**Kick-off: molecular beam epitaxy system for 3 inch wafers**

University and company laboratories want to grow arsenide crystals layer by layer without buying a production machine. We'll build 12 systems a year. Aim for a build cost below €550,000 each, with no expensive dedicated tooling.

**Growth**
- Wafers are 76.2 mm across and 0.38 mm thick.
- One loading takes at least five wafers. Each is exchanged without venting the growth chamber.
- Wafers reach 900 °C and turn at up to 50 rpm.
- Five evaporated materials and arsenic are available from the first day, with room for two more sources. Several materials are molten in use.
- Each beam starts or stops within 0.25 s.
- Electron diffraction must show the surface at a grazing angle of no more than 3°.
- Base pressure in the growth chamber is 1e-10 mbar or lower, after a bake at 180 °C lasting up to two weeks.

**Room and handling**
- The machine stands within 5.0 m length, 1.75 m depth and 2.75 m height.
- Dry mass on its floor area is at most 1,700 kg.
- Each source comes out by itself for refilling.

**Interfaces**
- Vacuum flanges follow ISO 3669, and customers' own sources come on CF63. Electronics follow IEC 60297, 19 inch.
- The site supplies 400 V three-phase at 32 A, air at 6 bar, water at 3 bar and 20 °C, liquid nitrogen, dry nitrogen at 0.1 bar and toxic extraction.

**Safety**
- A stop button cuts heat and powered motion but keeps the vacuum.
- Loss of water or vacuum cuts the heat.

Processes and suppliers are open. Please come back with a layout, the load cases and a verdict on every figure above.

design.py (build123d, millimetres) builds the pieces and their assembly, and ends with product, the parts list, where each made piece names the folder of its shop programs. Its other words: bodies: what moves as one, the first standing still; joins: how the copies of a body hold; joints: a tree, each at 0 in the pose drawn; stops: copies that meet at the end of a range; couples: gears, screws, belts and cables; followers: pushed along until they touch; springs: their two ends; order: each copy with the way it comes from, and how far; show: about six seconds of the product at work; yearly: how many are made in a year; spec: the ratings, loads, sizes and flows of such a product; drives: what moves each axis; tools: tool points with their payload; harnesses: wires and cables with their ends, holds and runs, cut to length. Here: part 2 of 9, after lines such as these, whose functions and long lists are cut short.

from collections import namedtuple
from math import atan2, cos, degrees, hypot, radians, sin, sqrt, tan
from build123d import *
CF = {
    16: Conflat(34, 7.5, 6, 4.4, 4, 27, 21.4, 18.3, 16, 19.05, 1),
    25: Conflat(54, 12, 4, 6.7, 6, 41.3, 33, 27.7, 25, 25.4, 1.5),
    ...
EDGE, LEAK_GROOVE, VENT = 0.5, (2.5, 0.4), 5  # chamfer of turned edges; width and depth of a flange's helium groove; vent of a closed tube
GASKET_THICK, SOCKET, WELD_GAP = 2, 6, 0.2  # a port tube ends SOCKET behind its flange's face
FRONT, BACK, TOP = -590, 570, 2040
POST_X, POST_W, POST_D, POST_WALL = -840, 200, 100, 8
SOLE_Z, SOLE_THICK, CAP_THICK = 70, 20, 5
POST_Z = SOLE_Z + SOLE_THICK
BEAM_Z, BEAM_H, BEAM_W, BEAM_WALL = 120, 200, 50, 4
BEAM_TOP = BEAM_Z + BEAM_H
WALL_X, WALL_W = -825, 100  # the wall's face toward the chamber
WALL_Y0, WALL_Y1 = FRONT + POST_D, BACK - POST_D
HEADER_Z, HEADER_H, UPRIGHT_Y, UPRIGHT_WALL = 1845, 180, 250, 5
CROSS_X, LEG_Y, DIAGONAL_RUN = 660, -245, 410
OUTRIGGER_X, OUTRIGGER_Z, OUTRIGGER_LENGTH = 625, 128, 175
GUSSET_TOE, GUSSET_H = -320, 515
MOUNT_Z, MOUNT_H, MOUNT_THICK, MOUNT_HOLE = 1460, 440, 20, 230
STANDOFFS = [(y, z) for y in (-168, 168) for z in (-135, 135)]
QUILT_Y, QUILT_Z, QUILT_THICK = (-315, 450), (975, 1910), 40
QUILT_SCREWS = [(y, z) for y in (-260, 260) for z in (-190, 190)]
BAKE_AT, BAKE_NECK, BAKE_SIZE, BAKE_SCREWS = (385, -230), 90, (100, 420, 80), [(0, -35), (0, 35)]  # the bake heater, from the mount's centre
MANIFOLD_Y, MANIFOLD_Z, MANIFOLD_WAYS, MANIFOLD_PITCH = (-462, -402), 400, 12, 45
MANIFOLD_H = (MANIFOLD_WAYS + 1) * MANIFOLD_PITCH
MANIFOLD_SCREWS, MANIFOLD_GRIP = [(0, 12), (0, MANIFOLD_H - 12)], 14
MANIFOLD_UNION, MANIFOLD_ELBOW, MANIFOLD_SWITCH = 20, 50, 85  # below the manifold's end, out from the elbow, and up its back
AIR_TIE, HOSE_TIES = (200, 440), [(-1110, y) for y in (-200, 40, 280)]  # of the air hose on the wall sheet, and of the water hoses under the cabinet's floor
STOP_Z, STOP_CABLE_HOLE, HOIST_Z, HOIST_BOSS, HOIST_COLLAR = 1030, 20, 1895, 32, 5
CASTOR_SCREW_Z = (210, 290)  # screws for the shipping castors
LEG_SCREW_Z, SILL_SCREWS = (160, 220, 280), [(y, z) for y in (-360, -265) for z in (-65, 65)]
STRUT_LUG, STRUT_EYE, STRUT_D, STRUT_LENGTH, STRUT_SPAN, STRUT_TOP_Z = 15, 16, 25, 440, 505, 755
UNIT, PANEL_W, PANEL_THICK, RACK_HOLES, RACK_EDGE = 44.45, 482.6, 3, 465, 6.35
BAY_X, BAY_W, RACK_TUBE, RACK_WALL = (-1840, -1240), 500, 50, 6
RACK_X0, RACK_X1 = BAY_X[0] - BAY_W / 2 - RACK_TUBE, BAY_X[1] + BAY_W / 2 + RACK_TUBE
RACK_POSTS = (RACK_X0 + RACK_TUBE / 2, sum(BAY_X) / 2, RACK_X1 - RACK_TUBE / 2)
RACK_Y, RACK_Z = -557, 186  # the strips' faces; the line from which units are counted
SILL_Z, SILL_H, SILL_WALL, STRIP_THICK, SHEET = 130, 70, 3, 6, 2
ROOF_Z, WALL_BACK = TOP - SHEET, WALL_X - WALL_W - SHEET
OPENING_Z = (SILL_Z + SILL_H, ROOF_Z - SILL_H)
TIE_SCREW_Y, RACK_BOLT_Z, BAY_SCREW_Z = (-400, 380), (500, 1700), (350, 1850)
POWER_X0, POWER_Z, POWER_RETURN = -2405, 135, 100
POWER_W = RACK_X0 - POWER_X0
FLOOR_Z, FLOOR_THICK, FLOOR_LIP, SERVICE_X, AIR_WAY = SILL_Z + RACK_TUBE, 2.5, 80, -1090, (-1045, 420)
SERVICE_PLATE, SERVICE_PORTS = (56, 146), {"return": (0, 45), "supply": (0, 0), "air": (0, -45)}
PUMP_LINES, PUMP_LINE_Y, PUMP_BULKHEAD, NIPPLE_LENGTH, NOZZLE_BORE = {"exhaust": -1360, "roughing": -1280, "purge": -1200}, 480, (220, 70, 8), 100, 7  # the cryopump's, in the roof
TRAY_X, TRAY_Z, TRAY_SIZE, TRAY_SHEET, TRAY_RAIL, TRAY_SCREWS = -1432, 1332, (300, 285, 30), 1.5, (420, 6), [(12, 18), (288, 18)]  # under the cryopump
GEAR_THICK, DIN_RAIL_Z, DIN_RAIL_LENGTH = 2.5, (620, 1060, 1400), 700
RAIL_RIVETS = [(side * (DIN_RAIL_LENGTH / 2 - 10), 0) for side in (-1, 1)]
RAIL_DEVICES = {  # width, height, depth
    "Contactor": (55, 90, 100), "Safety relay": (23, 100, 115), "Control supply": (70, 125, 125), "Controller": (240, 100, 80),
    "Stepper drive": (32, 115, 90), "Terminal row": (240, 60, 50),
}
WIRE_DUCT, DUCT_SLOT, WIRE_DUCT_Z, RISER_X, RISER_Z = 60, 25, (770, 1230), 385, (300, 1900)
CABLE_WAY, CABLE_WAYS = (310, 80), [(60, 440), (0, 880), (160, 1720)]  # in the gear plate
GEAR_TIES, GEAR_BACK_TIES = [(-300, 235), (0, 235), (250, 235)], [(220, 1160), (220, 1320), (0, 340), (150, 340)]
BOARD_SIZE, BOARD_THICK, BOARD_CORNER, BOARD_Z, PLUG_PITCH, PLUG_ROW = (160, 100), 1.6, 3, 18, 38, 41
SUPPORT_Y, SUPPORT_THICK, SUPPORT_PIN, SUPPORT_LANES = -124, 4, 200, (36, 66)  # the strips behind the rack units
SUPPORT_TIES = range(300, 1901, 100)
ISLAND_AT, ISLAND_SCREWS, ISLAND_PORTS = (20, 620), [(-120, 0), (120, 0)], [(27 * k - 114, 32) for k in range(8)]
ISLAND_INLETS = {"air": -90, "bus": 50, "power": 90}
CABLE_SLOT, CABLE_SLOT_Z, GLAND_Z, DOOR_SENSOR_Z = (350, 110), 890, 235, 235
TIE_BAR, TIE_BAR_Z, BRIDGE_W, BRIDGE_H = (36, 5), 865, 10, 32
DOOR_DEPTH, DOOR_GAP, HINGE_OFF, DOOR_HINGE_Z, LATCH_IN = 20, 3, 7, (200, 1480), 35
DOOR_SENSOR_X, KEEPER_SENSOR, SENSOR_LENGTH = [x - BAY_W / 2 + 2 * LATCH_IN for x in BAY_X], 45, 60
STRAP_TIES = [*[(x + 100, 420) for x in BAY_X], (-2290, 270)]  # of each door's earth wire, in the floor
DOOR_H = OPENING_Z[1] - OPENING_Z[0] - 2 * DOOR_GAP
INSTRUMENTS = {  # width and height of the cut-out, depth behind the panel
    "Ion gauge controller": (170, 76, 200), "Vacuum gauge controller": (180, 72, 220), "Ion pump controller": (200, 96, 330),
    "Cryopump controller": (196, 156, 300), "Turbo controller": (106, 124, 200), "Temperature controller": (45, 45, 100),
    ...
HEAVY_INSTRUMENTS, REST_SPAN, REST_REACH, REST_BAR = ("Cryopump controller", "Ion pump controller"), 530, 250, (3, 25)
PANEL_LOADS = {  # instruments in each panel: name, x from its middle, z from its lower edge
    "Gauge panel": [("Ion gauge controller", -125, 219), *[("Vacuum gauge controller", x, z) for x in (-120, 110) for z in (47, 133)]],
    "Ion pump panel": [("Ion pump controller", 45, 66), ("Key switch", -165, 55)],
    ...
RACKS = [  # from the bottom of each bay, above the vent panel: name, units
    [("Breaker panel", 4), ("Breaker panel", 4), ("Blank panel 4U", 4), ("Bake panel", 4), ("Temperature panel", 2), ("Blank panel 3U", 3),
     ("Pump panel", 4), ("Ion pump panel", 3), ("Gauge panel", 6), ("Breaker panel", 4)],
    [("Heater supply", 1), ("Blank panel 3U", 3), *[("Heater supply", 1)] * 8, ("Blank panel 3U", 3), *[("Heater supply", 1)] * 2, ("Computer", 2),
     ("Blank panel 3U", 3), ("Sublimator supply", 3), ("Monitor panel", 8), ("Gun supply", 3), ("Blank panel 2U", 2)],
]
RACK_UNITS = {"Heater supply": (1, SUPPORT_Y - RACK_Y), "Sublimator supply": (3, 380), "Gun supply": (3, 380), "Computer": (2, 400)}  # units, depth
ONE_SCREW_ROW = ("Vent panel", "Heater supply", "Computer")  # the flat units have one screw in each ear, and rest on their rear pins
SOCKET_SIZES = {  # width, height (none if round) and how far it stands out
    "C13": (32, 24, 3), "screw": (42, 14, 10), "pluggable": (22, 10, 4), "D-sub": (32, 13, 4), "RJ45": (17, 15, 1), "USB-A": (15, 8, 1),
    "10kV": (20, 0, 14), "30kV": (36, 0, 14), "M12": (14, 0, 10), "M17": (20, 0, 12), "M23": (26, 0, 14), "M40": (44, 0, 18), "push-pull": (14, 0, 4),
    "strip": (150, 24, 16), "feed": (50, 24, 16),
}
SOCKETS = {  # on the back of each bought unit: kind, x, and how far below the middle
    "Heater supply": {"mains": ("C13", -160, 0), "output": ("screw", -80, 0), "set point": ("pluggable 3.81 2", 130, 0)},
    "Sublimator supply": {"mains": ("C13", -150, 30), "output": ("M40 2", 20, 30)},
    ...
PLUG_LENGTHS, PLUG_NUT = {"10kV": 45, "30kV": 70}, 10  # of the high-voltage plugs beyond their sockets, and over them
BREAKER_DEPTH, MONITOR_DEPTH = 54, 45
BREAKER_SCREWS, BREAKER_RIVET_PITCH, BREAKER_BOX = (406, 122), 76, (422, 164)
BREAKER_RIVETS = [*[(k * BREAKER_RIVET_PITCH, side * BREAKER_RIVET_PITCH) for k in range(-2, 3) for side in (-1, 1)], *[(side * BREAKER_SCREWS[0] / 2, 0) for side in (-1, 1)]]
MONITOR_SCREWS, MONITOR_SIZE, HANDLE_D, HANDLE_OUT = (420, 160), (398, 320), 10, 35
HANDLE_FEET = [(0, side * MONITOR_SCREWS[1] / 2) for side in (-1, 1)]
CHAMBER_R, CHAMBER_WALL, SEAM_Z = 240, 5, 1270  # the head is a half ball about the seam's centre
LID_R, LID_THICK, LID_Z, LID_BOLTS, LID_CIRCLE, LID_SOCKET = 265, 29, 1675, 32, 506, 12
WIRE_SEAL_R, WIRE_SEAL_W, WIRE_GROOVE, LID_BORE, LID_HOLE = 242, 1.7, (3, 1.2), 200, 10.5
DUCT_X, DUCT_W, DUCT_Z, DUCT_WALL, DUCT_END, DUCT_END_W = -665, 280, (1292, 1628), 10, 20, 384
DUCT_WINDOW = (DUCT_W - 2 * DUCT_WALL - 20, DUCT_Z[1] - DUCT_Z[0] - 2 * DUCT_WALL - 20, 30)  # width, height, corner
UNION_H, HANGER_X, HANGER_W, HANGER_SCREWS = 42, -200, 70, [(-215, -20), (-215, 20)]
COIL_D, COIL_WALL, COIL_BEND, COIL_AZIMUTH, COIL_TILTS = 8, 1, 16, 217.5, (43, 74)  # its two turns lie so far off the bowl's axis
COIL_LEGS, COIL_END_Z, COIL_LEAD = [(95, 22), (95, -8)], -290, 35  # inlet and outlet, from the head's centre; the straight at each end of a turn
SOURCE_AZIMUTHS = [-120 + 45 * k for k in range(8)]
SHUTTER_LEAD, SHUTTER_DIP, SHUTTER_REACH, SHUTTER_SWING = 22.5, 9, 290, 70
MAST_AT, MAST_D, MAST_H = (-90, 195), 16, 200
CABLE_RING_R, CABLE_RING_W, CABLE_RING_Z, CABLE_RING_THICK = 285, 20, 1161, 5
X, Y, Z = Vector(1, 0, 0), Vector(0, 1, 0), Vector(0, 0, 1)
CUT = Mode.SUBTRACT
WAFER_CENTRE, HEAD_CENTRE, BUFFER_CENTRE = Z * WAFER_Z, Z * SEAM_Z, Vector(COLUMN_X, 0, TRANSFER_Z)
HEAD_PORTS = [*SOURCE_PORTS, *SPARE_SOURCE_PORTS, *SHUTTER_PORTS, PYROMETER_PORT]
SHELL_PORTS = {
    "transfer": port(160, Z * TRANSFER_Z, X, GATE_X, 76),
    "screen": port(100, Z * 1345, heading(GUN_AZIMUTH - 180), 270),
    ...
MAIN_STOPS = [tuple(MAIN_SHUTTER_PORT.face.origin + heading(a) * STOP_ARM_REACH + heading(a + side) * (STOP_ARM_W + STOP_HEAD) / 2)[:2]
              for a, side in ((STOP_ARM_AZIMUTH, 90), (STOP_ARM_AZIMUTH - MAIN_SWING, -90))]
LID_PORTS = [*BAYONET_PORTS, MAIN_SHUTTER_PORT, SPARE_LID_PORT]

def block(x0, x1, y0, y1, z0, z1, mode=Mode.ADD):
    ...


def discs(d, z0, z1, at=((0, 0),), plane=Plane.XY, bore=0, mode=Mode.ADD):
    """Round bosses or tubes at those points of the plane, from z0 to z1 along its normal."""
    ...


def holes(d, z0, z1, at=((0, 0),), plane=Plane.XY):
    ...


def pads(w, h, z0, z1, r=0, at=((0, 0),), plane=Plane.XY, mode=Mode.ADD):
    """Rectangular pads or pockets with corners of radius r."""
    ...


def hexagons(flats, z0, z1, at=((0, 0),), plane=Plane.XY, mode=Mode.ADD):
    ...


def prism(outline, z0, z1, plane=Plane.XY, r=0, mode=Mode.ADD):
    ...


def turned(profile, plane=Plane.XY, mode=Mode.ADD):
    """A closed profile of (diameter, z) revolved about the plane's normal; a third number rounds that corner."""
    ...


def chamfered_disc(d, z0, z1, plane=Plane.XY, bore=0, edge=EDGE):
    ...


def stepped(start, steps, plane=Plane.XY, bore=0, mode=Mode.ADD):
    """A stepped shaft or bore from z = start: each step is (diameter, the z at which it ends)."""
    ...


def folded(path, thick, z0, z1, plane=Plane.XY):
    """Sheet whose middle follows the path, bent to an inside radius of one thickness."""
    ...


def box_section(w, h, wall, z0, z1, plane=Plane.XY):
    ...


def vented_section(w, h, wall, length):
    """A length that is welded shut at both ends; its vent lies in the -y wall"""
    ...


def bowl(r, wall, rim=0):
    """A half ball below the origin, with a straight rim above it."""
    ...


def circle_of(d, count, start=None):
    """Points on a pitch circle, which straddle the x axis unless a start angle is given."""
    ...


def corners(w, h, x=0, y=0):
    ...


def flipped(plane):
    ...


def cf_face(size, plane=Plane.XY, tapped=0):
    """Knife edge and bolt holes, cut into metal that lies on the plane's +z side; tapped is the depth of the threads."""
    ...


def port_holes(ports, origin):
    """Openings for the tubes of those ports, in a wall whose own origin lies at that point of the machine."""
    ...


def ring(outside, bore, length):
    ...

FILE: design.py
def make_wall_upright():
    return vented_section(WALL_W, WALL_W, UPRIGHT_WALL, HEADER_Z - BEAM_TOP)


def make_wall_sheet():
    """Closes the cabinet toward the chamber and its water; the cryopump's port and the cables pass through it."""
    (tie_y, tie_z), (heater_y, heater_z) = AIR_TIE, BAKE_AT
    with BuildPart() as part:
        block(0, SHEET, WALL_Y0 + 1, WALL_Y1 - 1, BEAM_TOP - 30 - MOUNT_Z, HEADER_Z + 30 - MOUNT_Z)
        holes(MOUNT_HOLE, 0, SHEET, plane=Plane.YZ)
        pads(*CABLE_SLOT, 0, SHEET, 20, [(0, CABLE_SLOT_Z - MOUNT_Z)], Plane.YZ, CUT)
        holes(20, 0, SHEET, [(MANIFOLD_Y[0], MANIFOLD_Z + MANIFOLD_SWITCH - MOUNT_Z)], Plane.YZ)  # for the flow switch's plug
        pads(12, 5, 0, SHEET, 2, [(tie_y, tie_z + dz - MOUNT_Z) for dz in (-8, 8)], Plane.YZ, CUT)
        holes(5.5, 0, SHEET, [(ISLAND_AT[0] + y, ISLAND_AT[1] - MOUNT_Z) for y, _ in ISLAND_SCREWS], Plane.YZ)
        pads(76, 44, 0, SHEET, 6, [BAKE_AT], Plane.YZ, CUT)  # for the bake heater's plugs
        holes(6.6, 0, SHEET, [(heater_y + y, heater_z + z) for y, z in BAKE_SCREWS], Plane.YZ)
    return part.part


def edge_guard(w, h, sheet):
    """A rubber channel round a slot for cables"""
    with BuildPart() as part:
        for z0, z1, lip in ((-2, 0, 8), (0, sheet, 0), (sheet, sheet + 2, 8)):
            pads(w + 2 * lip, h + 2 * lip, z0, z1, 20 + lip)
        pads(w - 6, h - 6, -2, sheet + 2, 17, mode=CUT)
    return part.part


def make_edge_guard():
    return edge_guard(*CABLE_SLOT, SHEET)


def make_cable_way_guard():
    return edge_guard(*CABLE_WAY, GEAR_THICK)


def make_post_grommet():
    hole, lip = STOP_CABLE_HOLE, STOP_CABLE_HOLE + 3
    with BuildPart() as part:
        turned([(14, -POST_WALL - 3), (hole - 1, -POST_WALL - 3), (lip, -POST_WALL), (hole, -POST_WALL), (hole, 0), (lip + 2, 0), (lip, 2), (14, 2)])
    return part.part


def make_earth_stud():
    """The cable's lug lies between the boss and the nut"""
    with BuildPart() as part:
        stepped(0, [(22, 3), (14, 10), (6, 20)])
        hexagons(10, 11.5, 16.7)
    return part.part


def tie_bar(y0, y1, last):
    """A strip with bridges between its slots, to which cables are tied"""
    with BuildPart() as part:
        block(-TIE_BAR[0] / 2, TIE_BAR[0] / 2, y0, y1, 0, TIE_BAR[1])
        pads(16, 8, 0, TIE_BAR[1], 2, [(0, y) for y in range(-170, last + 1, 20)], mode=CUT)
    return part.part


def make_wall_tie_bar():
    return tie_bar(WALL_W / 2 - UPRIGHT_Y, UPRIGHT_Y - WALL_W / 2, 170)


def make_rack_tie_bar():
    return tie_bar(FRONT + RACK_TUBE, BACK - RACK_TUBE, 330)


def make_base_beam():
    return vented_section(BEAM_W, BEAM_H, BEAM_WALL, CROSS_X + BEAM_W / 2 - RACK_X1 - 2 * CAP_THICK)


def make_base_diagonal():
    half = DIAGONAL_RUN / sqrt(2)
    with BuildPart() as part:
        box_section(BEAM_W, BEAM_H, BEAM_WALL, -half, half, Plane.YZ)
        mitres = [(-half, -BEAM_W / 2), (half, -BEAM_W / 2), (half - BEAM_W, BEAM_W / 2), (BEAM_W - half, BEAM_W / 2)]
        prism(mitres, -BEAM_H, BEAM_H, mode=Mode.INTERSECT)
        holes(VENT, -BEAM_H, 0)
    return part.part


def make_base_gusset():
    with BuildPart() as part:
        prism([(0, 0), (GUSSET_TOE - POST_X, 0), (GUSSET_TOE - POST_X, 15), (POST_W / 2, GUSSET_H), (0, GUSSET_H)], 0, 10)
    return part.part


def make_cross_member():
    return vented_section(BEAM_W, BEAM_H, BEAM_WALL, BACK - LEG_Y - BEAM_W / 2)


def make_leg():
    with BuildPart() as part:
        box_section(BEAM_W, BEAM_W, RACK_WALL, 0, BEAM_TOP - CAP_THICK - POST_Z)
        holes(6, 0, BEAM_W, [(0, z - POST_Z) for z in LEG_SCREW_Z], Plane.XZ)
    return part.part


def make_outrigger():
    """A solid bar behind the beam that takes the rear foot"""
    with BuildPart() as part:
        block(-20, 20, 0, OUTRIGGER_LENGTH, 0, 40)
        holes(16, 0, 40, [(0, OUTRIGGER_LENGTH - 25)])
    return part.part


def make_mount_plate():
    with BuildPart() as part:
        pads(2 * UPRIGHT_Y + 70, MOUNT_H, 0, MOUNT_THICK, 10)
        holes(MOUNT_HOLE, 0, MOUNT_THICK)
        holes(6, 0, MOUNT_THICK, QUILT_SCREWS)
    return part.part


def make_chamber_standoff():
    length = DUCT_X - DUCT_END - WALL_X - MOUNT_THICK
    with BuildPart() as part:
        discs(50, 0, length)
        holes(16, length - 35, length)
    return part.part


def make_quilt_wall():
    with BuildPart() as part:
        pads(QUILT_Y[1] - QUILT_Y[0], QUILT_Z[1] - QUILT_Z[0], 0, SHEET, 10, [(sum(QUILT_Y) / 2, sum(QUILT_Z) / 2 - MOUNT_Z)])
        holes(MOUNT_HOLE, 0, SHEET)
        holes(66, 0, SHEET, STANDOFFS)
        holes(6.6, 0, SHEET, QUILT_SCREWS)
        pads(BAKE_NECK + 1, BAKE_NECK + 1, 0, SHEET, 4, [BAKE_AT], mode=CUT)
    return part.part


def make_bake_quilt():
    with BuildPart() as part:
        pads(QUILT_Y[1] - QUILT_Y[0], QUILT_Z[1] - QUILT_Z[0], 0, QUILT_THICK, 20, [(sum(QUILT_Y) / 2, sum(QUILT_Z) / 2 - MOUNT_Z)])
        fillet(part.edges().group_by(Axis.Z)[-1], 15)
        holes(210, 0, QUILT_THICK)
        holes(52, 0, QUILT_THICK, STANDOFFS)
        holes(8.5, 0, QUILT_THICK, QUILT_SCREWS)
        pads(BAKE_NECK + 1, BAKE_NECK + 1, 0, QUILT_THICK, 4, [BAKE_AT], mode=CUT)
    return part.part


def make_quilt_screw():
    """Its shoulder clamps the sheet behind the quilt"""
    with BuildPart() as part:
        stepped(-11, [(6, 0), (8, QUILT_THICK), (13, QUILT_THICK + 5.5)])
        hexagons(4, QUILT_THICK + 2.2, QUILT_THICK + 5.5, mode=CUT)
    return part.part


def make_bake_heater():
    """Its finned rods and its fan stand before the quilt; motor and sockets stay cool in the neck, whose end lies on the wall sheet"""
    (w, h, depth), face = BAKE_SIZE, WALL_W + MOUNT_THICK + SHEET + QUILT_THICK + 10
    with BuildPart() as part:
        pads(BAKE_NECK, BAKE_NECK, 0, face, 4)
        pads(w, h, face, face + depth, 4)
        pads(w - 20, 12, face + depth - 8, face + depth, 0, [(0, 24 * k) for k in range(-8, 9)], mode=CUT)
        holes(6, 0, 12, BAKE_SCREWS)
    return part.part


def make_manifold_plate():
    with BuildPart() as part:
        block(0, -UPRIGHT_Y - WALL_W / 2 + 30 - WALL_Y0, 0, MANIFOLD_H, 0, 6)
        holes(6, 0, 6, [(y - WALL_Y0, z) for y in MANIFOLD_Y for _, z in MANIFOLD_SCREWS])
        holes(26, 0, 6, [(y - WALL_Y0, MANIFOLD_SWITCH) for y in MANIFOLD_Y])
    return part.part


def feed_elbow():
    """It points down and away from the wall, in the manifold's axes."""
    return Plane((0, -MANIFOLD_UNION, 15), X, Z - Y)


def make_water_manifold():
    ways = [(0, MANIFOLD_PITCH * (k + 1)) for k in range(MANIFOLD_WAYS)]
    with BuildPart() as part:
        block(-15, 15, 0, MANIFOLD_H, 0, 30)
        hexagons(19, 30, 58, ways)
        discs(14, 58, 75, ways)
        pads(6, 26, 38, 50, 0, [(-12, y + 6) for _, y in ways])  # levers
        hexagons(24, 0, MANIFOLD_UNION + 10, [(0, 15)], Plane.XZ)  # elbow union of the feed hose
        discs(18, 0, MANIFOLD_ELBOW, plane=feed_elbow())
        discs(22, -24, 0, [(0, MANIFOLD_SWITCH)])  # flow switch
        holes(16, 24 - MANIFOLD_H, -24, [(0, 15)], Plane.XZ)
        holes(11, -4, MANIFOLD_UNION + 5, [(0, 15)], Plane.XZ)
        holes(7.2, 0, MANIFOLD_ELBOW, plane=feed_elbow())
        pads(26, 28, 11, 19, 4, [(0, 15)], mode=CUT)  # the water parts round the lower screw's boss
        discs(15, 11, 19, MANIFOLD_SCREWS[:1])
        holes(6, 15, 75, ways)
        holes(6.6, 0, MANIFOLD_GRIP, MANIFOLD_SCREWS)
        holes(11, MANIFOLD_GRIP, 30, MANIFOLD_SCREWS)
    return part.part


def levelling_foot(d, pad, length, seat=SOLE_Z):
    """Its lock nut is drawn up against the frame at the height of the seat."""
    with BuildPart() as part:
        turned([(0, 0), (pad, 0), (pad, d / 2), (d + 10, d), (d, d), (d, length), (0, length)])
        hexagons(d + 6, d, 1.75 * d)
        hexagons(1.5 * d, seat - d / 2, seat)
    return part.part


def make_levelling_foot():
    return levelling_foot(16, 70, 110)


def make_rack_foot():
    return levelling_foot(12, 45, 110)


def make_rear_foot():
    return levelling_foot(16, 70, 165, OUTRIGGER_Z)


def make_hoist_ring():
    with BuildPart() as part:
        stepped(-18, [(16, 0), (56, 8), (38, 30)])
        hexagons(24, 30, 40)
        discs(74, 13, 25, [(0, -14)], bore=48)
    return part.part


def make_stop_box():
    fixings = [(s * 30, s * 38) for s in (-1, 1)]
    with BuildPart() as part:
        pads(84, 100, 0, 58, 8)
        fillet(part.edges().group_by(Axis.Z)[-1], 4)
        holes(22, 30, 58)
        holes(4.5, 0, 6, fixings)
        holes(9, 6, 58, fixings)
    return part.part


def make_stop_button():
    with BuildPart() as part:
        stepped(30, [(22, 72), (42, 88)])
        fillet(part.edges().group_by(Axis.Z)[-1], 7)
    return part.part


def make_strut():
    with BuildPart() as part:
        discs(STRUT_D, 0, STRUT_LENGTH)
        chamfer(part.edges().filter_by(GeomType.CIRCLE), 2)
        holes(12, 0, 35)
        holes(12, STRUT_LENGTH - 35, STRUT_LENGTH)
    return part.part


def make_strut_boss():
    return ring(36, 12, STRUT_LUG)


def make_rod_end():
    """ISO 12240-4, series K; set by half turns, and locked by its nut against the strut."""
    seat = (STRUT_SPAN - STRUT_LENGTH) / 2
    with BuildPart() as part:
        discs(12, 10, 54)
        hexagons(18, seat - 6, seat)
        discs(32, -STRUT_EYE / 2, STRUT_EYE / 2, plane=Plane.YZ, bore=12.1)
    return part.part


# ---------------------------------------------------------------- Cabinet

def rack_post(width, screws):
    """A post with the threads for the shipping castors."""
    box_section(width, RACK_TUBE, RACK_WALL, 0, ROOF_Z - POST_Z)
    holes(6, -RACK_TUBE, RACK_TUBE, [(x, z - 70 - POST_Z) for x in screws for z in CASTOR_SCREW_Z], Plane.XZ)


def make_rack_left_post():
    with BuildPart() as part:
        rack_post(RACK_TUBE, [0])
        holes(6, -RACK_TUBE, RACK_TUBE, [(0, z - POST_Z) for z in BAY_SCREW_Z], Plane.YZ)
    return part.part


def make_rack_middle_post():
    with BuildPart() as part:
        rack_post(2 * RACK_TUBE, [-25, 25])
    return part.part


def make_rack_right_post():
    with BuildPart() as part:
        rack_post(RACK_TUBE, [0])
        holes(9, 0, RACK_TUBE, [(0, z - POST_Z) for z in RACK_BOLT_Z], Plane.YZ)
        holes(15, -RACK_TUBE, 0, [(0, z - POST_Z) for z in RACK_BOLT_Z], Plane.YZ)  # lets the screw in
    return part.part


def make_rack_sill():
    return vented_section(RACK_TUBE, SILL_H, SILL_WALL, BAY_W)


def make_rack_tie():
    """Joins a front and a rear post; tapped on top for roof or floor, and in one side for the gear plate"""
    screws = [BACK - RACK_TUBE - y for y in TIE_SCREW_Y]
    with BuildPart() as part:
        box_section(RACK_TUBE, RACK_TUBE, RACK_WALL, 0, BACK - FRONT - 2 * RACK_TUBE)
        holes(6, -RACK_TUBE, 0, [(0, z) for z in screws], Plane.XZ)
        holes(6, -RACK_TUBE, 0, [(0, z) for z in screws], Plane.YZ)
    return part.part


def make_rack_strip():
    """Tapped M6 on the 19 inch pattern; its origin lies on the line of the holes."""
    lines = [RACK_Z - OPENING_Z[0] + UNIT * k for k in range(1, 40)]
    outer, half = (BAY_W - RACK_HOLES) / 2, STRIP_THICK / 2
    with BuildPart() as part:
        block(outer - 25, outer, -half, half, 0, OPENING_Z[1] - OPENING_Z[0])
        holes(6, -half, half, [(0, z + dz) for z in lines for dz in (RACK_EDGE, UNIT - RACK_EDGE)], Plane.XZ)
    return part.part


def make_cabinet_roof():
    with BuildPart() as part:
        block(POWER_X0 - RACK_POSTS[1], RACK_X1 - RACK_POSTS[1], FRONT, BACK, 0, SHEET)
        holes(7, 0, SHEET, [(x - RACK_POSTS[1], y) for x in RACK_POSTS[::2] for y in TIE_SCREW_Y])
        holes(46, 0, SHEET, [(x - RACK_POSTS[1], PUMP_LINE_Y) for x in PUMP_LINES.values()])
    return part.part


def tie_slots(points, thick):
    """A slot on each side of a cable that runs along y."""
    pads(5, 12, 0, thick, 2, [(x + dx, y) for x, y in points for dx in (-7, 7)], mode=CUT)


def make_cabinet_floor():
    """Folded up behind the rear doors, where it carries their sensors"""
    x0, x1, lip, mid = RACK_X0 + 5 - RACK_POSTS[1], RACK_X1 - 5 - RACK_POSTS[1], BACK - RACK_TUBE - 2 - FLOOR_THICK / 2, FLOOR_THICK / 2
    with BuildPart() as part:
        folded([(FRONT + RACK_TUBE + 2, mid), (lip, mid), (lip, FLOOR_LIP)], FLOOR_THICK, x0, x1, Plane.YZ)
        pads(200, 80, 0, FLOOR_THICK, 20, [(240, 420)], mode=CUT)  # helium lines
        pads(40, 70, 0, FLOOR_THICK, 15, [(AIR_WAY[0] - RACK_POSTS[1], AIR_WAY[1])], mode=CUT)  # air hose
        tie_slots([(x - RACK_POSTS[1], y) for x, y in (*STRAP_TIES[:2], *HOSE_TIES)], FLOOR_THICK)
        holes(12, -BACK, 0, [(x - RACK_POSTS[1], DOOR_SENSOR_Z - FLOOR_Z) for x in DOOR_SENSOR_X], Plane.XZ)
    return part.part


def make_service_bulkhead():
    """It hangs under the cabinet's rear sill, so that no water enters the cabinet"""
    with BuildPart() as part:
        pads(*SERVICE_PLATE, 0, 4, 10)
        hexagons(24, 4, 26, SERVICE_PORTS.values())
        discs(26, -42, 0, SERVICE_PORTS.values())
        holes(7.2, -42, 26, SERVICE_PORTS.values())
    return part.part


def make_pump_bulkhead():
    """Lies under the roof, on the rear sill; the site's extraction, backing line and nitrogen join the cryopump's hoses here, with the doors shut"""
    w, d, thick = PUMP_BULKHEAD
    *nipples, union = [(x - PUMP_LINES["roughing"], 0) for x in PUMP_LINES.values()]
    with BuildPart() as part:
        pads(w, d, 0, thick, 4, [(0, BACK - RACK_TUBE - PUMP_LINE_Y - d / 2)])
        holes(28 + WELD_GAP, 0, thick, nipples)
        holes(12, 0, thick, [union])
    return part.part


def hose_nozzle(plane, end):
    """For a hose of bore 12."""
    discs(12, end - 25, end, plane=plane, bore=NOZZLE_BORE)


def make_bulkhead_nipple():
    half = NIPPLE_LENGTH / 2
    with BuildPart() as part:
        kf25_port(Plane.XY, 25 - half, half)
        hose_nozzle(flipped(Plane.XY), half)
        holes(NOZZLE_BORE, -half, half)
    return part.part


def make_purge_union():
    with BuildPart() as part:
        discs(12, -20, 16)
        hexagons(17, 0, 5)
        holes(4, -20, 16)
    return part.part


def make_tray_rail():
    """A flat bar from one supply support to the other"""
    length, thick = TRAY_RAIL
    with BuildPart() as part:
        pads(length, thick, 0, TRAY_SIZE[2], at=[(BAY_X[1] - TRAY_X, -thick / 2)])
        holes(5, 0, thick, TRAY_SCREWS, Plane.XZ)
    return part.part


def make_drip_tray():
    """Catches what the cryopump's case sweats while it warms up; it holds a litre"""
    (w, d, h), mid = TRAY_SIZE, TRAY_SHEET / 2
    with BuildPart() as part:
        folded([(mid, h), (mid, mid), (d - mid, mid), (d - mid, h)], TRAY_SHEET, 0, w, Plane.YZ)
        holes(5.5, -TRAY_SHEET, 0, TRAY_SCREWS, Plane.XZ)
    return part.part


def make_drip_tray_end():
    with BuildPart() as part:
        pads(*TRAY_SIZE[1:], 0, TRAY_SHEET, 2 * TRAY_SHEET, [(TRAY_SIZE[1] / 2, TRAY_SIZE[2] / 2)])
    return part.part


def rack_places():
    """Each panel or unit with its height in units, its bay's x and the z of its lower unit line."""
    for x, rack in zip(BAY_X, RACKS):
        line = 1
        for name, units in [("Vent panel", 1), *rack]:
            yield name, units, x, RACK_Z + line * UNIT
            line += units


def make_supply_support():
    """Takes the rack units' rear pins, and has bridges to which the racks' cables are tied; x counts from its outer edge"""
    pin, half, lane = BAY_X[1] - RACK_POSTS[1] - SUPPORT_PIN, SUPPORT_THICK / 2, SUPPORT_LANES[1] - SUPPORT_LANES[0]
    with BuildPart() as part:
        block(0, pin + 12, -half, half, FLOOR_Z + FLOOR_THICK, ROOF_Z - RACK_TUBE)
        block(0, TIE_BAR[0] / 2 + 1, -half, half, TIE_BAR_Z - 1, TIE_BAR_Z + TIE_BAR[1] + 1, CUT)
        holes(8.4, -half, half, [(pin, z + units * UNIT / 2) for name, units, _, z in rack_places() if name in RACK_UNITS], Plane.XZ)
        pads(8, 12, -half, half, 2, [(SUPPORT_LANES[0] + lane * (k - 0.5), z) for k in range(3) for z in SUPPORT_TIES], Plane.XZ, CUT)
    return part.part


def make_instrument_rest():
    """A flat bar on edge, from one front post to the next; the tail of a heavy instrument lies on it"""
    half, (thick, high) = REST_SPAN / 2, REST_BAR
    with BuildPart() as part:
        folded([(-half, 0), (-half, REST_REACH), (half, REST_REACH), (half, 0)], thick, -high, 0)
    return part.part


def power_bay_channel(side):
    """The front (side 1) or back (side -1) of the power bay; its outer face lies on y = 0."""
    half, face = (POWER_W - SHEET) / 2, side * SHEET / 2
    folded([(-half, side * POWER_RETURN), (-half, face), (half, face), (half, side * 45)], SHEET, 0, ROOF_Z - POWER_Z)
    holes(7, 0, POWER_W, [(side * RACK_TUBE / 2, z - POWER_Z) for z in BAY_SCREW_Z], Plane.YZ)


def cut_outs(panel):
    for name, x, z in PANEL_LOADS[panel]:
        w, h, _ = INSTRUMENTS[name]
        pads(w + 0.4, h + 0.4, -5, 5, 0, [(x, z)], Plane.XZ, CUT)


def make_power_bay_front():
    with BuildPart() as part:
        power_bay_channel(1)
        cut_outs("Power bay front")
        holes(22.4, -POWER_W, 0, [(POWER_RETURN / 2, STOP_Z - POWER_Z)], Plane.YZ)
    return part.part


def make_power_bay_back():
    with BuildPart() as part:
        power_bay_channel(-1)
        pads(160, 8, -5, 5, 3, [(0, z + 20 * k) for z in (250, 1650) for k in range(8)], Plane.XZ, CUT)
        holes(32.2, -5, 5, [(0, GLAND_Z - POWER_Z)], Plane.XZ)
    return part.part


def make_supply_gland():
    with BuildPart() as part:
        turned([(15.2, -9), (31, -9), (33.4, -SHEET), (32, -SHEET), (32, 0), (34, 0), (34, 28), (26, 34), (15.2, 34)])
        for z0, z1 in ((0, 6), (14, 26)):
            hexagons(36, z0, z1)
        holes(15.2, -9, 34)
    return part.part


def make_power_bay_floor():
    """Folded up along the door to make its sill"""
    with BuildPart() as part:
        folded([(POWER_W - 2 * SHEET, SHEET / 2), (SHEET / 2, SHEET / 2), (SHEET / 2, OPENING_Z[0] - POWER_Z)], SHEET, 2 * SHEET - BACK, -FRONT - 2 * SHEET, Plane.XZ)
        tie_slots([(x - POWER_X0 - SHEET, y) for x, y in STRAP_TIES[2:]], SHEET)
    return part.part


def make_power_bay_lintel():
    with BuildPart() as part:
        folded([(30, -SHEET / 2), (SHEET / 2, -SHEET / 2), (SHEET / 2, -SILL_H)], SHEET, 2 * SHEET - BACK, -FRONT - 2 * SHEET, Plane.XZ)
    return part.part


def cabinet_door(opening, vents):
    """A flush pan; the hinges' axis is the z axis, and the door opens toward -y"""
    x0, x1, face = DOOR_GAP + SHEET / 2, opening - DOOR_GAP - SHEET / 2, HINGE_OFF + SHEET / 2
    with BuildPart() as part:
        folded([(x0, HINGE_OFF + DOOR_DEPTH), (x0, face), (x1, face), (x1, HINGE_OFF + DOOR_DEPTH)], SHEET, 0, DOOR_H)
        pads(20.4, 20.4, -20, 0, 0, [(opening - LATCH_IN, DOOR_H / 2)], Plane.XZ, CUT)
        if vents:
            pads(140, 8, -20, 0, 3, [(opening / 2 + x, z + 20 * k) for x in (-85, 85) for z in (100, 1540) for k in range(6)], Plane.XZ, CUT)
    return part.part


def make_rear_door():
    return cabinet_door(BAY_W, True)


def make_side_door():
    return cabinet_door(BACK - FRONT - 2 * POWER_RETURN, False)


def make_hinge_pin_leaf():
    with BuildPart() as part:
        stepped(0, [(13, 40), (8, 72)])
        block(-32, -1, HINGE_OFF - 4, HINGE_OFF, 0, 39)
    return part.part


def make_hinge_socket_leaf():
    with BuildPart() as part:
        discs(13, 40, 80)
        block(1, 32, HINGE_OFF - 4, HINGE_OFF, 41, 80)
        holes(8.1, 40, 74)
    return part.part


def make_latch_housing():
    with BuildPart() as part:
        clip_in_case(20, 20, 20, SHEET, 4)
        holes(10.1, -20, 4)
    return part.part


def make_latch_spindle():
    with BuildPart() as part:
        stepped(-RACK_TUBE - 4, [(10, 4), (18, 9)])
        block(-5, 5, 3.5, 5, -RACK_TUBE - 4, -21, CUT)
        pads(3, 12, 6, 9, mode=CUT)
    return part.part


def make_latch_cam():
    with BuildPart() as part:
        pads(LATCH_IN + 25, 18, -4, 0, 4, [((LATCH_IN + 7) / 2, 0)])
        holes(9.98, -4, 0)
        block(-5, 5, 3.5, 6, -4, 0)
    return part.part


def make_latch_keeper():
    """The side door's cam turns behind it; it also holds that door's sensor"""
    with BuildPart() as part:
        block(-12.5, 12.5, -30, KEEPER_SENSOR + 20, 0, 20)
        holes(12, -12.5, 12.5, [(KEEPER_SENSOR, 10)], Plane.YZ)
    return part.part


def make_door_sensor():
    """Its sensing face lies on z = 0"""
    with BuildPart() as part:
        stepped(-SENSOR_LENGTH, [(10, 5 - SENSOR_LENGTH), (12, -1), (10.5, 0)])
    return part.part


def rack_screws(units, rows=2):
    return [(x, z) for x in (-RACK_HOLES / 2, RACK_HOLES / 2) for z in (RACK_EDGE, units * UNIT - RACK_EDGE)[:rows]]


def rack_face(units, rows=2):
    """A 19 inch front plate: its back on y = 0, its lower unit line on z = 0."""
    pads(PANEL_W, units * UNIT - 0.8, 0, PANEL_THICK, 2, [(0, units * UNIT / 2)], Plane.XZ)
    holes(7, 0, PANEL_THICK, rack_screws(units, rows), Plane.XZ)


def rack_panel(units, loads=None):
    with BuildPart() as part:
        rack_face(units)
        if loads:
            cut_outs(loads)
    return part.part


def make_blank_panel_2u():
    return rack_panel(2)


def make_blank_panel_3u():
    return rack_panel(3)


def make_blank_panel_4u():
    return rack_panel(4)


def make_gauge_panel():
    return rack_panel(6, "Gauge panel")


def make_ion_pump_panel():
    return rack_panel(3, "Ion pump panel")


def make_pump_panel():
    return rack_panel(4, "Pump panel")


def make_temperature_panel():
    return rack_panel(2, "Temperature panel")


def make_bake_panel():
    return rack_panel(4, "Bake panel")


def make_breaker_panel():
    with BuildPart() as part:
        rack_face(4)
        pads(289, 46, 0, PANEL_THICK, 0, [(0, 2 * UNIT)], Plane.XZ, CUT)  # 16 modules to DIN 43880
        holes(5.5, 0, PANEL_THICK, corners(*BREAKER_SCREWS, y=2 * UNIT), Plane.XZ)
        holes(8.5, 0, PANEL_THICK, [(x, y + 2 * UNIT) for x, y in BREAKER_RIVETS], Plane.XZ)
    return part.part


def make_monitor_panel():
    with BuildPart() as part:
        rack_face(8)
        pads(MONITOR_SIZE[0] + 1, MONITOR_SIZE[1] + 1, 0, PANEL_THICK, 0, [(0, 4 * UNIT)], Plane.XZ, CUT)
        holes(5.5, 0, PANEL_THICK, corners(*MONITOR_SCREWS, y=4 * UNIT), Plane.XZ)
    return part.part


def make_vent_panel():
    skirt = RACK_Z + UNIT - OPENING_Z[0] - 2
    with BuildPart() as part:
        rack_face(1, rows=1)
        block(-PANEL_W / 2, PANEL_W / 2, -PANEL_THICK, 0, -skirt, 2.5)
        pads(56, 8, 0, PANEL_THICK, 3.5, [(70 * (i - 2.5), 20 * j - 12) for i in range(6) for j in range(3)], Plane.XZ, CUT)
    return part.part


def back_of(name):
    """The plane of a bought unit's back, in its own axes; y points down."""
    if name in RACK_UNITS:
        units, depth = RACK_UNITS[name]
        return Plane((0, depth, units * UNIT / 2), X, Y)
    depth = {"Breaker row": BREAKER_DEPTH, "Monitor": MONITOR_DEPTH}.get(name) or INSTRUMENTS[name][2]
    return Plane((0, 0, -depth), X, -Z)


def sockets(name):
    for kind, x, y in SOCKETS.get(name, {}).values():
        w, h, out = SOCKET_SIZES[kind.split()[0]]
        pads(w, h, 0, out, 0, [(x, y)], back_of(name)) if h else discs(w, 0, out, [(x, y)], back_of(name))


def socket_mouth(name, use):
    """The plane of a socket's mouth, in its unit's axes."""
    kind, x, y = SOCKETS[name][use]
    return Plane(back_of(name).location * Pos(x, y, SOCKET_SIZES[kind.split()[0]][2]))


def high_voltage_plug(kind):
    """Moulded onto its cable. Its contacts lie deep in an earthed shell, and as its nut is undone a loop opens that shuts the supply off"""
    d, length = SOCKET_SIZES[kind][0], PLUG_LENGTHS[kind]
    with BuildPart() as part:
        turned([(d, -PLUG_NUT), (d + 6, -PLUG_NUT), (d + 6, 8), (d, 8), (d, length - 15), (d / 2, length), (0, length), (0, 0), (d, 0)])
    return part.part


def make_pump_plug():
    return high_voltage_plug("10kV")


def make_gun_plug():
    return high_voltage_plug("30kV")


def rack_unit(name, handles=True):
    """The case of a bought rack unit, with a bow handle at each side."""
    units, depth = RACK_UNITS[name]
    high = units * UNIT
    rack_face(units, 1 if name in ONE_SCREW_ROW else 2)
    block(-212, 212, 0, depth, 1, high - 1)
    sockets(name)
    reach = SUPPORT_Y - RACK_Y
    for x in (-SUPPORT_PIN, SUPPORT_PIN):  # rear support pins
        turned([(0, depth - 1), (14, depth - 1), (14, reach), (8, reach), (8, reach + 7), (4, reach + 12), (0, reach + 12)], Plane((x, 0, high / 2), X, Y))
    if handles:
        grips = [(x, high / 2) for x in (-213, 213)]
        pads(8, 0.75 * high, PANEL_THICK, 36, 3, grips, Plane.XZ)
        pads(10, 0.75 * high - 14, PANEL_THICK, 29, 0, grips, Plane.XZ, CUT)


def make_heater_supply():
    mid = UNIT / 2
    with BuildPart() as part:
        rack_unit("Heater supply")
        pads(22, 16, PANEL_THICK, 8, 0, [(-185, mid)], Plane.XZ)  # mains switch
        pads(130, 3, 1, PANEL_THICK, 0, [(-85, mid + 8 * k) for k in (-1, 0, 1)], Plane.XZ, CUT)  # air inlet
        pads(46, 15, 1, PANEL_THICK, 0, [(65, mid + 5), (125, mid + 5)], Plane.XZ, CUT)  # displays
        discs(16, PANEL_THICK, 17, [(15, mid), (178, mid)], Plane.XZ)
    return part.part

def make_sublimator_supply():
    with BuildPart() as part:
        rack_unit("Sublimator supply")
        pads(62, 30, 1, PANEL_THICK, 0, [(-130, 98), (-30, 98)], Plane.XZ, CUT)
        discs(22, PANEL_THICK, 20, [(-130, 38), (-30, 38)], Plane.XZ)
        pads(20, 30, PANEL_THICK, 8, 0, [(175, 45)], Plane.XZ)
    return part.part


def make_gun_supply():
    with BuildPart() as part:
        rack_unit("Gun supply")
        pads(70, 24, 1, PANEL_THICK, 0, [(10, 72)], Plane.XZ, CUT)
        discs(18, PANEL_THICK, 18, [*corners(40, 50, -100, 66), *corners(40, 40, 130, 76)], Plane.XZ)
        pads(30, 40, PANEL_THICK, 9, 0, [(-165, 55)], Plane.XZ)
    return part.part


def make_computer():
    with BuildPart() as part:
        rack_unit("Computer", handles=False)
        pads(400, 60, PANEL_THICK, 6, 4, [(0, UNIT)], Plane.XZ)
        pads(110, 14, 3, 6, 4, [(0, UNIT)], Plane.XZ, CUT)
    return part.part


def make_monitor():
    with BuildPart() as part:
        pads(404, 340, -MONITOR_DEPTH, 0, 4)
        pads(MONITOR_SCREWS[0] + 12, MONITOR_SCREWS[1] + 40, -SHEET, 0, 4)  # mounting ears
        sockets("Monitor")
        pads(*MONITOR_SIZE, 0, PANEL_THICK)
        holes(5.5, -SHEET, 0, corners(*MONITOR_SCREWS))
    return part.part


def make_monitor_handle():
    lower, upper = HANDLE_FEET
    with BuildPart() as part:
        with BuildLine():
            FilletPolyline((*lower, 0), (*lower, HANDLE_OUT), (*upper, HANDLE_OUT), (*upper, 0), radius=HANDLE_D)
        with BuildSketch(Plane((*lower, 0))):
            Circle(HANDLE_D / 2)
        sweep()
        holes(5, 0, 12, HANDLE_FEET)
    return part.part


def make_breaker_row():
    with BuildPart() as part:
        pads(*BREAKER_BOX, -BREAKER_DEPTH, 0)
        pads(BREAKER_BOX[0] - 32, BREAKER_BOX[1] - 24, -50, 0, mode=CUT)
        discs(8, 0, PANEL_THICK + 1.5, BREAKER_RIVETS)  # the heads of the carrier's rivets stand through the panel
        chamfer(part.edges().group_by(Axis.Z)[-1], 1.2)
        sockets("Breaker row")
        pads(288, 84, -50, 0)
        pads(288, 45, 0, 18)
        pads(13, 10, 18, 27, 0, [(18 * (k - 7.5), -4) for k in range(16)])
        holes(5, -10, 0, corners(*BREAKER_SCREWS))
    return part.part


def clip_in_case(w, h, depth, panel, bezel):
    """A case that goes into a cut-out from the front; a spring catch at each side holds it behind the panel."""
    pads(w, h, -depth, 0)
    pads(w + 8, h + 8, 0, bezel, 2)
    for side in (-1, 1):
        prism([(side * w / 2, -panel), (side * (w / 2 + 0.7), -panel), (side * w / 2, -panel - 5)], -h / 4, h / 4, Plane.XZ)


def instrument(name, display=None, keys=(), panel=PANEL_THICK, bezel=8):
    """A bought panel instrument with a sunk display (width, height, x, y) and round keys (x, y)."""
    with BuildPart() as part:
        clip_in_case(*INSTRUMENTS[name], panel, bezel)
        sockets(name)
        if display:
            pads(*display[:2], bezel - 2, bezel, 0, [display[2:]], mode=CUT)
        if keys:
            discs(min(14, INSTRUMENTS[name][0] / 6), bezel, bezel + 3, keys)
    return part.part


def make_ion_gauge_controller():
    return instrument("Ion gauge controller", (80, 34, -20, 8), [(35, -22), (55, -22), (73, -22)])


def make_vacuum_gauge_controller():
    return instrument("Vacuum gauge controller", (80, 26, -35, 14), [(62, 16), (62, -16), (-55, -20), (-25, -20)])


def make_ion_pump_controller():
    return instrument("Ion pump controller", (120, 76, 30, 0), [(-70, 22), (-70, -22)])


def make_cryopump_controller():
    return instrument("Cryopump controller", (70, 18, -35, 32), [(-55, -30), (-25, -30)])


def make_turbo_controller():
    return instrument("Turbo controller", (70, 18, 0, 26), [(-30, -30), (0, -30), (30, -30)])


def make_temperature_controller():
    return instrument("Temperature controller", (38, 22, 0, 8), [(-14, -15), (0, -15), (14, -15)], bezel=14)


def make_bake_controller():
    return instrument("Bake controller", (76, 48, 0, 0), corners(120, 40), bezel=24)


def make_power_meter():
    return instrument("Power meter", (70, 46, 0, 0), corners(100, 30), SHEET)


def make_bake_timer():
    return instrument("Bake timer", (66, 60, -8, 6), [(42, -34)], SHEET)


def make_blanking_cover():
    return instrument("Blanking cover", panel=SHEET, bezel=4)


def make_service_socket():
    with BuildPart() as part:
        clip_in_case(*INSTRUMENTS["Service socket"], SHEET, 5)
        sockets("Service socket")
        holes(39, -12, 5)
        holes(5, -30, -12, [(-9.5, 0), (9.5, 0)])
    return part.part


def make_main_isolator():
    with BuildPart() as part:
        clip_in_case(*INSTRUMENTS["Main isolator"], SHEET, 6)
        sockets("Main isolator")
        discs(66, 6, 16)
        pads(16, 62, 16, 38, 5)
    return part.part


def make_key_switch():
    with BuildPart() as part:
        clip_in_case(*INSTRUMENTS["Key switch"], PANEL_THICK, 2)
        discs(24, 2, 12)
        pads(2, 10, 6, 12, mode=CUT)
    return part.part


def make_phase_lamp():
    with BuildPart() as part:
        clip_in_case(*INSTRUMENTS["Phase lamp"], SHEET, 2)
        discs(26, 2, 14)
        fillet(part.edges().group_by(Axis.Z)[-1], 6)
    return part.part


def make_cabinet_fan():
    with BuildPart() as part:
        clip_in_case(*INSTRUMENTS["Cabinet fan"], SHEET, 3)
        holes(110, -40, 3)
        discs(42, -36, 3)
        for d in (60, 78, 96):
            discs(d, 1, 3, bore=d - 4)
        for angle in (45, 135):
            pads(116, 4, -1, 1.5, plane=Plane.XY.rotated((0, 0, angle)))
    return part.part


def make_side_stop_button():
    with BuildPart() as part:
        turned([(0, -45), (22, -45), (22, -SHEET - 5), (23.4, -SHEET), (22, -SHEET), (22, 0), (76, 0), (84, 38), (78, 38), (70, 4), (22, 4), (22, 22), (40, 22), (40, 32), (0, 36)])
    return part.part


WIRE_DUCTS = [  # on the gear plate: middle, the way that it runs, length
    *[(Vector(0, z), X, DIN_RAIL_LENGTH) for z in WIRE_DUCT_Z],
    (Vector(RISER_X, sum(RISER_Z) / 2), Y, RISER_Z[1] - RISER_Z[0]),
]


def duct_rivets(length):
    return [k * (length / 2 - 50) for k in (-1, 0, 1)]


def make_gear_plate():
    """Carries the switchgear in the power bay; x is the machine's -y, and y its height"""
    ties = (SILL_Z + RACK_TUBE / 2, ROOF_Z - RACK_TUBE / 2)
    with BuildPart() as part:
        block(-410, 430, ties[0] - 12, ties[1] + 15, 0, GEAR_THICK)
        holes(7, 0, GEAR_THICK, [(-y, z) for y in TIE_SCREW_Y for z in ties])
        holes(5.2, 0, GEAR_THICK, [(x, z) for x, _ in RAIL_RIVETS for z in DIN_RAIL_Z])
        holes(6.2, 0, GEAR_THICK, [middle + way * k for middle, way, length in WIRE_DUCTS for k in duct_rivets(length)])
        pads(*CABLE_WAY, 0, GEAR_THICK, 20, CABLE_WAYS, mode=CUT)
        pads(12, 5, 0, GEAR_THICK, 2, [(x, z + dz) for x, z in GEAR_TIES for dz in (-10, 10)], mode=CUT)
        tie_slots(GEAR_BACK_TIES, GEAR_THICK)
    return part.part


def wire_duct(length, junctions=()):
    """Slotted duct with its lid on, and the barbed rivets that hold it; fingers are broken out where another duct joins"""
    with BuildPart() as part:
        pads(length, WIRE_DUCT, 0, WIRE_DUCT)
        pads(length, WIRE_DUCT - 4, 2, WIRE_DUCT - 2, mode=CUT)
        pads(14, WIRE_DUCT, 10, WIRE_DUCT - 6, 0, [(x + (DUCT_SLOT - length) / 2, 0) for x in range(0, length, DUCT_SLOT)], mode=CUT)
        for x in junctions:
            pads(WIRE_DUCT, 10, 2, WIRE_DUCT - 6, 0, [(x, WIRE_DUCT / 2)], mode=CUT)
        for x in duct_rivets(length):
            turned([(0, 0), (6, 0), (6, -GEAR_THICK), (7.4, -GEAR_THICK), (5, -8), (0, -8)], Plane((x, 0, 0)))
    return part.part


def make_wiring_duct():
    return wire_duct(DIN_RAIL_LENGTH)


def make_riser_duct():
    return wire_duct(RISER_Z[1] - RISER_Z[0], [z - sum(RISER_Z) / 2 for z in WIRE_DUCT_Z])


def make_din_rail():
    with BuildPart() as part:
        half = [(13.5, 0), (13.5, 6.5), (17.5, 6.5), (17.5, 7.5), (12.5, 7.5), (12.5, 1)]
        prism([*half, *[(-y, z) for y, z in reversed(half)]], -DIN_RAIL_LENGTH / 2, DIN_RAIL_LENGTH / 2, Plane.YZ)
        holes(5.2, 0, 1, RAIL_RIVETS)
    return part.part


def make_rail_rivet():
    """As set, with a round head at each end"""
    head = [(5, 0), (8.75, 0), (7.4, 1.4), (4.2, 2.6), (0, 3)]
    with BuildPart() as part:
        turned([*[(d, -1 - GEAR_THICK - z) for d, z in reversed(head)], *head])
    return part.part


def rail_foot(w):
    """Catches behind the lips of a top-hat rail to EN 60715."""
    for side in (-1, 1):
        prism([(side * y, z) for y, z in ((17.6, 7.5), (17.6, 6.5), (16.9, 6.5), (17.6, 3), (20, 3), (20, 7.5))], -w / 2, w / 2, Plane.YZ)


def rail_device(name):
    """A bought device with a row of terminal screws on each shoulder"""
    w, h, depth = RAIL_DEVICES[name]
    count = w // 10
    with BuildPart() as part:
        pads(w, h, 7.5, 0.7 * depth)
        pads(w, 0.6 * h, 0.7 * depth, depth)
        pads(5, 5, 0.7 * depth - 3, depth, 0, [(10 * k - 5 * (count - 1), side * 0.4 * h) for k in range(count) for side in (-1, 1)], mode=CUT)
        rail_foot(w)
    return part.part


def make_contactor():
    return rail_device("Contactor")


def make_safety_relay():
    return rail_device("Safety relay")


def make_control_supply():
    return rail_device("Control supply")


def make_controller():
    return rail_device("Controller")


def make_stepper_drive():
    return rail_device("Stepper drive")


def make_terminal_row():
    return rail_device("Terminal row")


def make_interlock_board():
    with BuildPart() as part:
        pads(*BOARD_SIZE, 0, BOARD_THICK, BOARD_CORNER)
    return part.part


def make_board_carrier():
    """The board lies on a ledge all round, under the lips of the long walls"""
    (w, h), top = BOARD_SIZE, BOARD_Z + BOARD_THICK
    with BuildPart() as part:
        pads(w + 4, h + 4, 7.5, top + 3)
        pads(w - 4, h - 4, 10, BOARD_Z, mode=CUT)
        pads(w + 0.4, h + 0.4, BOARD_Z, top + 3, mode=CUT)
        for side in (-1, 1):
            prism([(side * (h / 2 + 0.2), top), (side * (h / 2 - 0.6), top), (side * (h / 2 + 0.2), top + 3)], 10 - w / 2, w / 2 - 10, Plane.YZ)
        rail_foot(w)
    return part.part


def make_valve_island():
    with BuildPart() as part:
        pads(260, 90, 0, 30, 3)
        pads(14, 60, 30, 62, 0, [(17 * (k - 6), -12) for k in range(13)])
        discs(12, 30, 38, ISLAND_PORTS)
        discs(16, 45, 55, [(x, 15) for x in ISLAND_INLETS.values()], Plane.XZ)
        holes(5, 0, 12, ISLAND_SCREWS)
    return part.part


# ---------------------------------------------------------------- Growth chamber

def make_chamber_shell():
    with BuildPart() as part:
        discs(2 * CHAMBER_R, 0, LID_Z - LID_THICK + LID_SOCKET - SEAM_Z, bore=2 * (CHAMBER_R - CHAMBER_WALL))
        port_holes(SHELL_PORTS.values(), HEAD_CENTRE)
        pads(*DUCT_WINDOW[:2], -CHAMBER_R, 0, DUCT_WINDOW[2], [(0, MOUNT_Z - SEAM_Z)], Plane.YZ, CUT)
    return part.part


def make_chamber_head():
    with BuildPart() as part:
        bowl(CHAMBER_R, CHAMBER_WALL)
        port_holes(HEAD_PORTS, HEAD_CENTRE)
        holes(COIL_D + WELD_GAP, -CHAMBER_R, 0, COIL_LEGS, Plane.XY.rotated((0, 0, COIL_AZIMUTH)))
    return part.part


def make_cable_ring():
    """Hoses and cables are tied to it; four tabs reach in to the head."""
    toe = sqrt(CHAMBER_R**2 - (SEAM_Z - CABLE_RING_Z - CABLE_RING_THICK) ** 2)
    with BuildPart() as part:
        discs(2 * CABLE_RING_R + CABLE_RING_W, 0, CABLE_RING_THICK, bore=2 * CABLE_RING_R - CABLE_RING_W)
        for azimuth in SOURCE_AZIMUTHS[1:4:2]:
            pads(2 * CABLE_RING_R, CABLE_RING_W, 0, CABLE_RING_THICK, plane=Plane.XY.rotated((0, 0, azimuth + SHUTTER_LEAD)))
        holes(2 * toe + WELD_GAP, 0, CABLE_RING_THICK)
    return part.part


def make_chamber_flange():
    with BuildPart() as part:
        chamfered_disc(2 * LID_R, -LID_THICK, 0, bore=2 * (CHAMBER_R - CHAMBER_WALL), edge=1)
        holes(2 * CHAMBER_R + WELD_GAP, -LID_THICK, LID_SOCKET - LID_THICK)
        discs(2 * WIRE_SEAL_R + WIRE_GROOVE[0], -WIRE_GROOVE[1], 0, bore=2 * WIRE_SEAL_R - WIRE_GROOVE[0], mode=CUT)
        holes(10, -LID_THICK, 0, circle_of(LID_CIRCLE, LID_BOLTS))
    return part.part


def make_lid_wire_seal():
    """A wire of 1.6, squeezed by a quarter when the flanges meet: 640 kN, of the 830 kN that the bolts give at 26 kN each."""
    return ring(2 * WIRE_SEAL_R + WIRE_SEAL_W, 2 * WIRE_SEAL_R - WIRE_SEAL_W, WIRE_GROOVE[1])


def make_lid_bolt():
    """ISO 4162."""
    with BuildPart() as part:
        turned([(0, -65), (10, -65), (10, 0), (20.8, 0), (20.8, 1.5), (15.2, 2.8), (0, 2.8)])
        hexagons(13, 2.8, 9.7)
    return part.part


def make_chamber_lid():
    with BuildPart() as part:
        chamfered_disc(2 * LID_R, 0, LID_THICK, bore=LID_BORE, edge=1)
        cf_face(200, flipped(Plane.XY.offset(LID_THICK)), tapped=16)
        holes(LID_HOLE, 0, LID_THICK, circle_of(LID_CIRCLE, LID_BOLTS))
        for p in LID_PORTS:
            seat = p.face.origin.Z - SOCKET - p.length - LID_Z
            stepped(0, [(CF[p.size].tube - 2 * CF[p.size].wall, seat), (CF[p.size].tube + WELD_GAP, LID_THICK)], Plane((p.face.origin.X, p.face.origin.Y, 0)), mode=CUT)
        holes(10, LID_THICK - 18, LID_THICK, circle_of(430, 3, 60))  # for eye bolts
        holes(10, LID_THICK - 18, LID_THICK, [MAST_AT])
        holes(6, 0, 14, [*HANGER_SCREWS, *MAIN_STOPS])
    return part.part
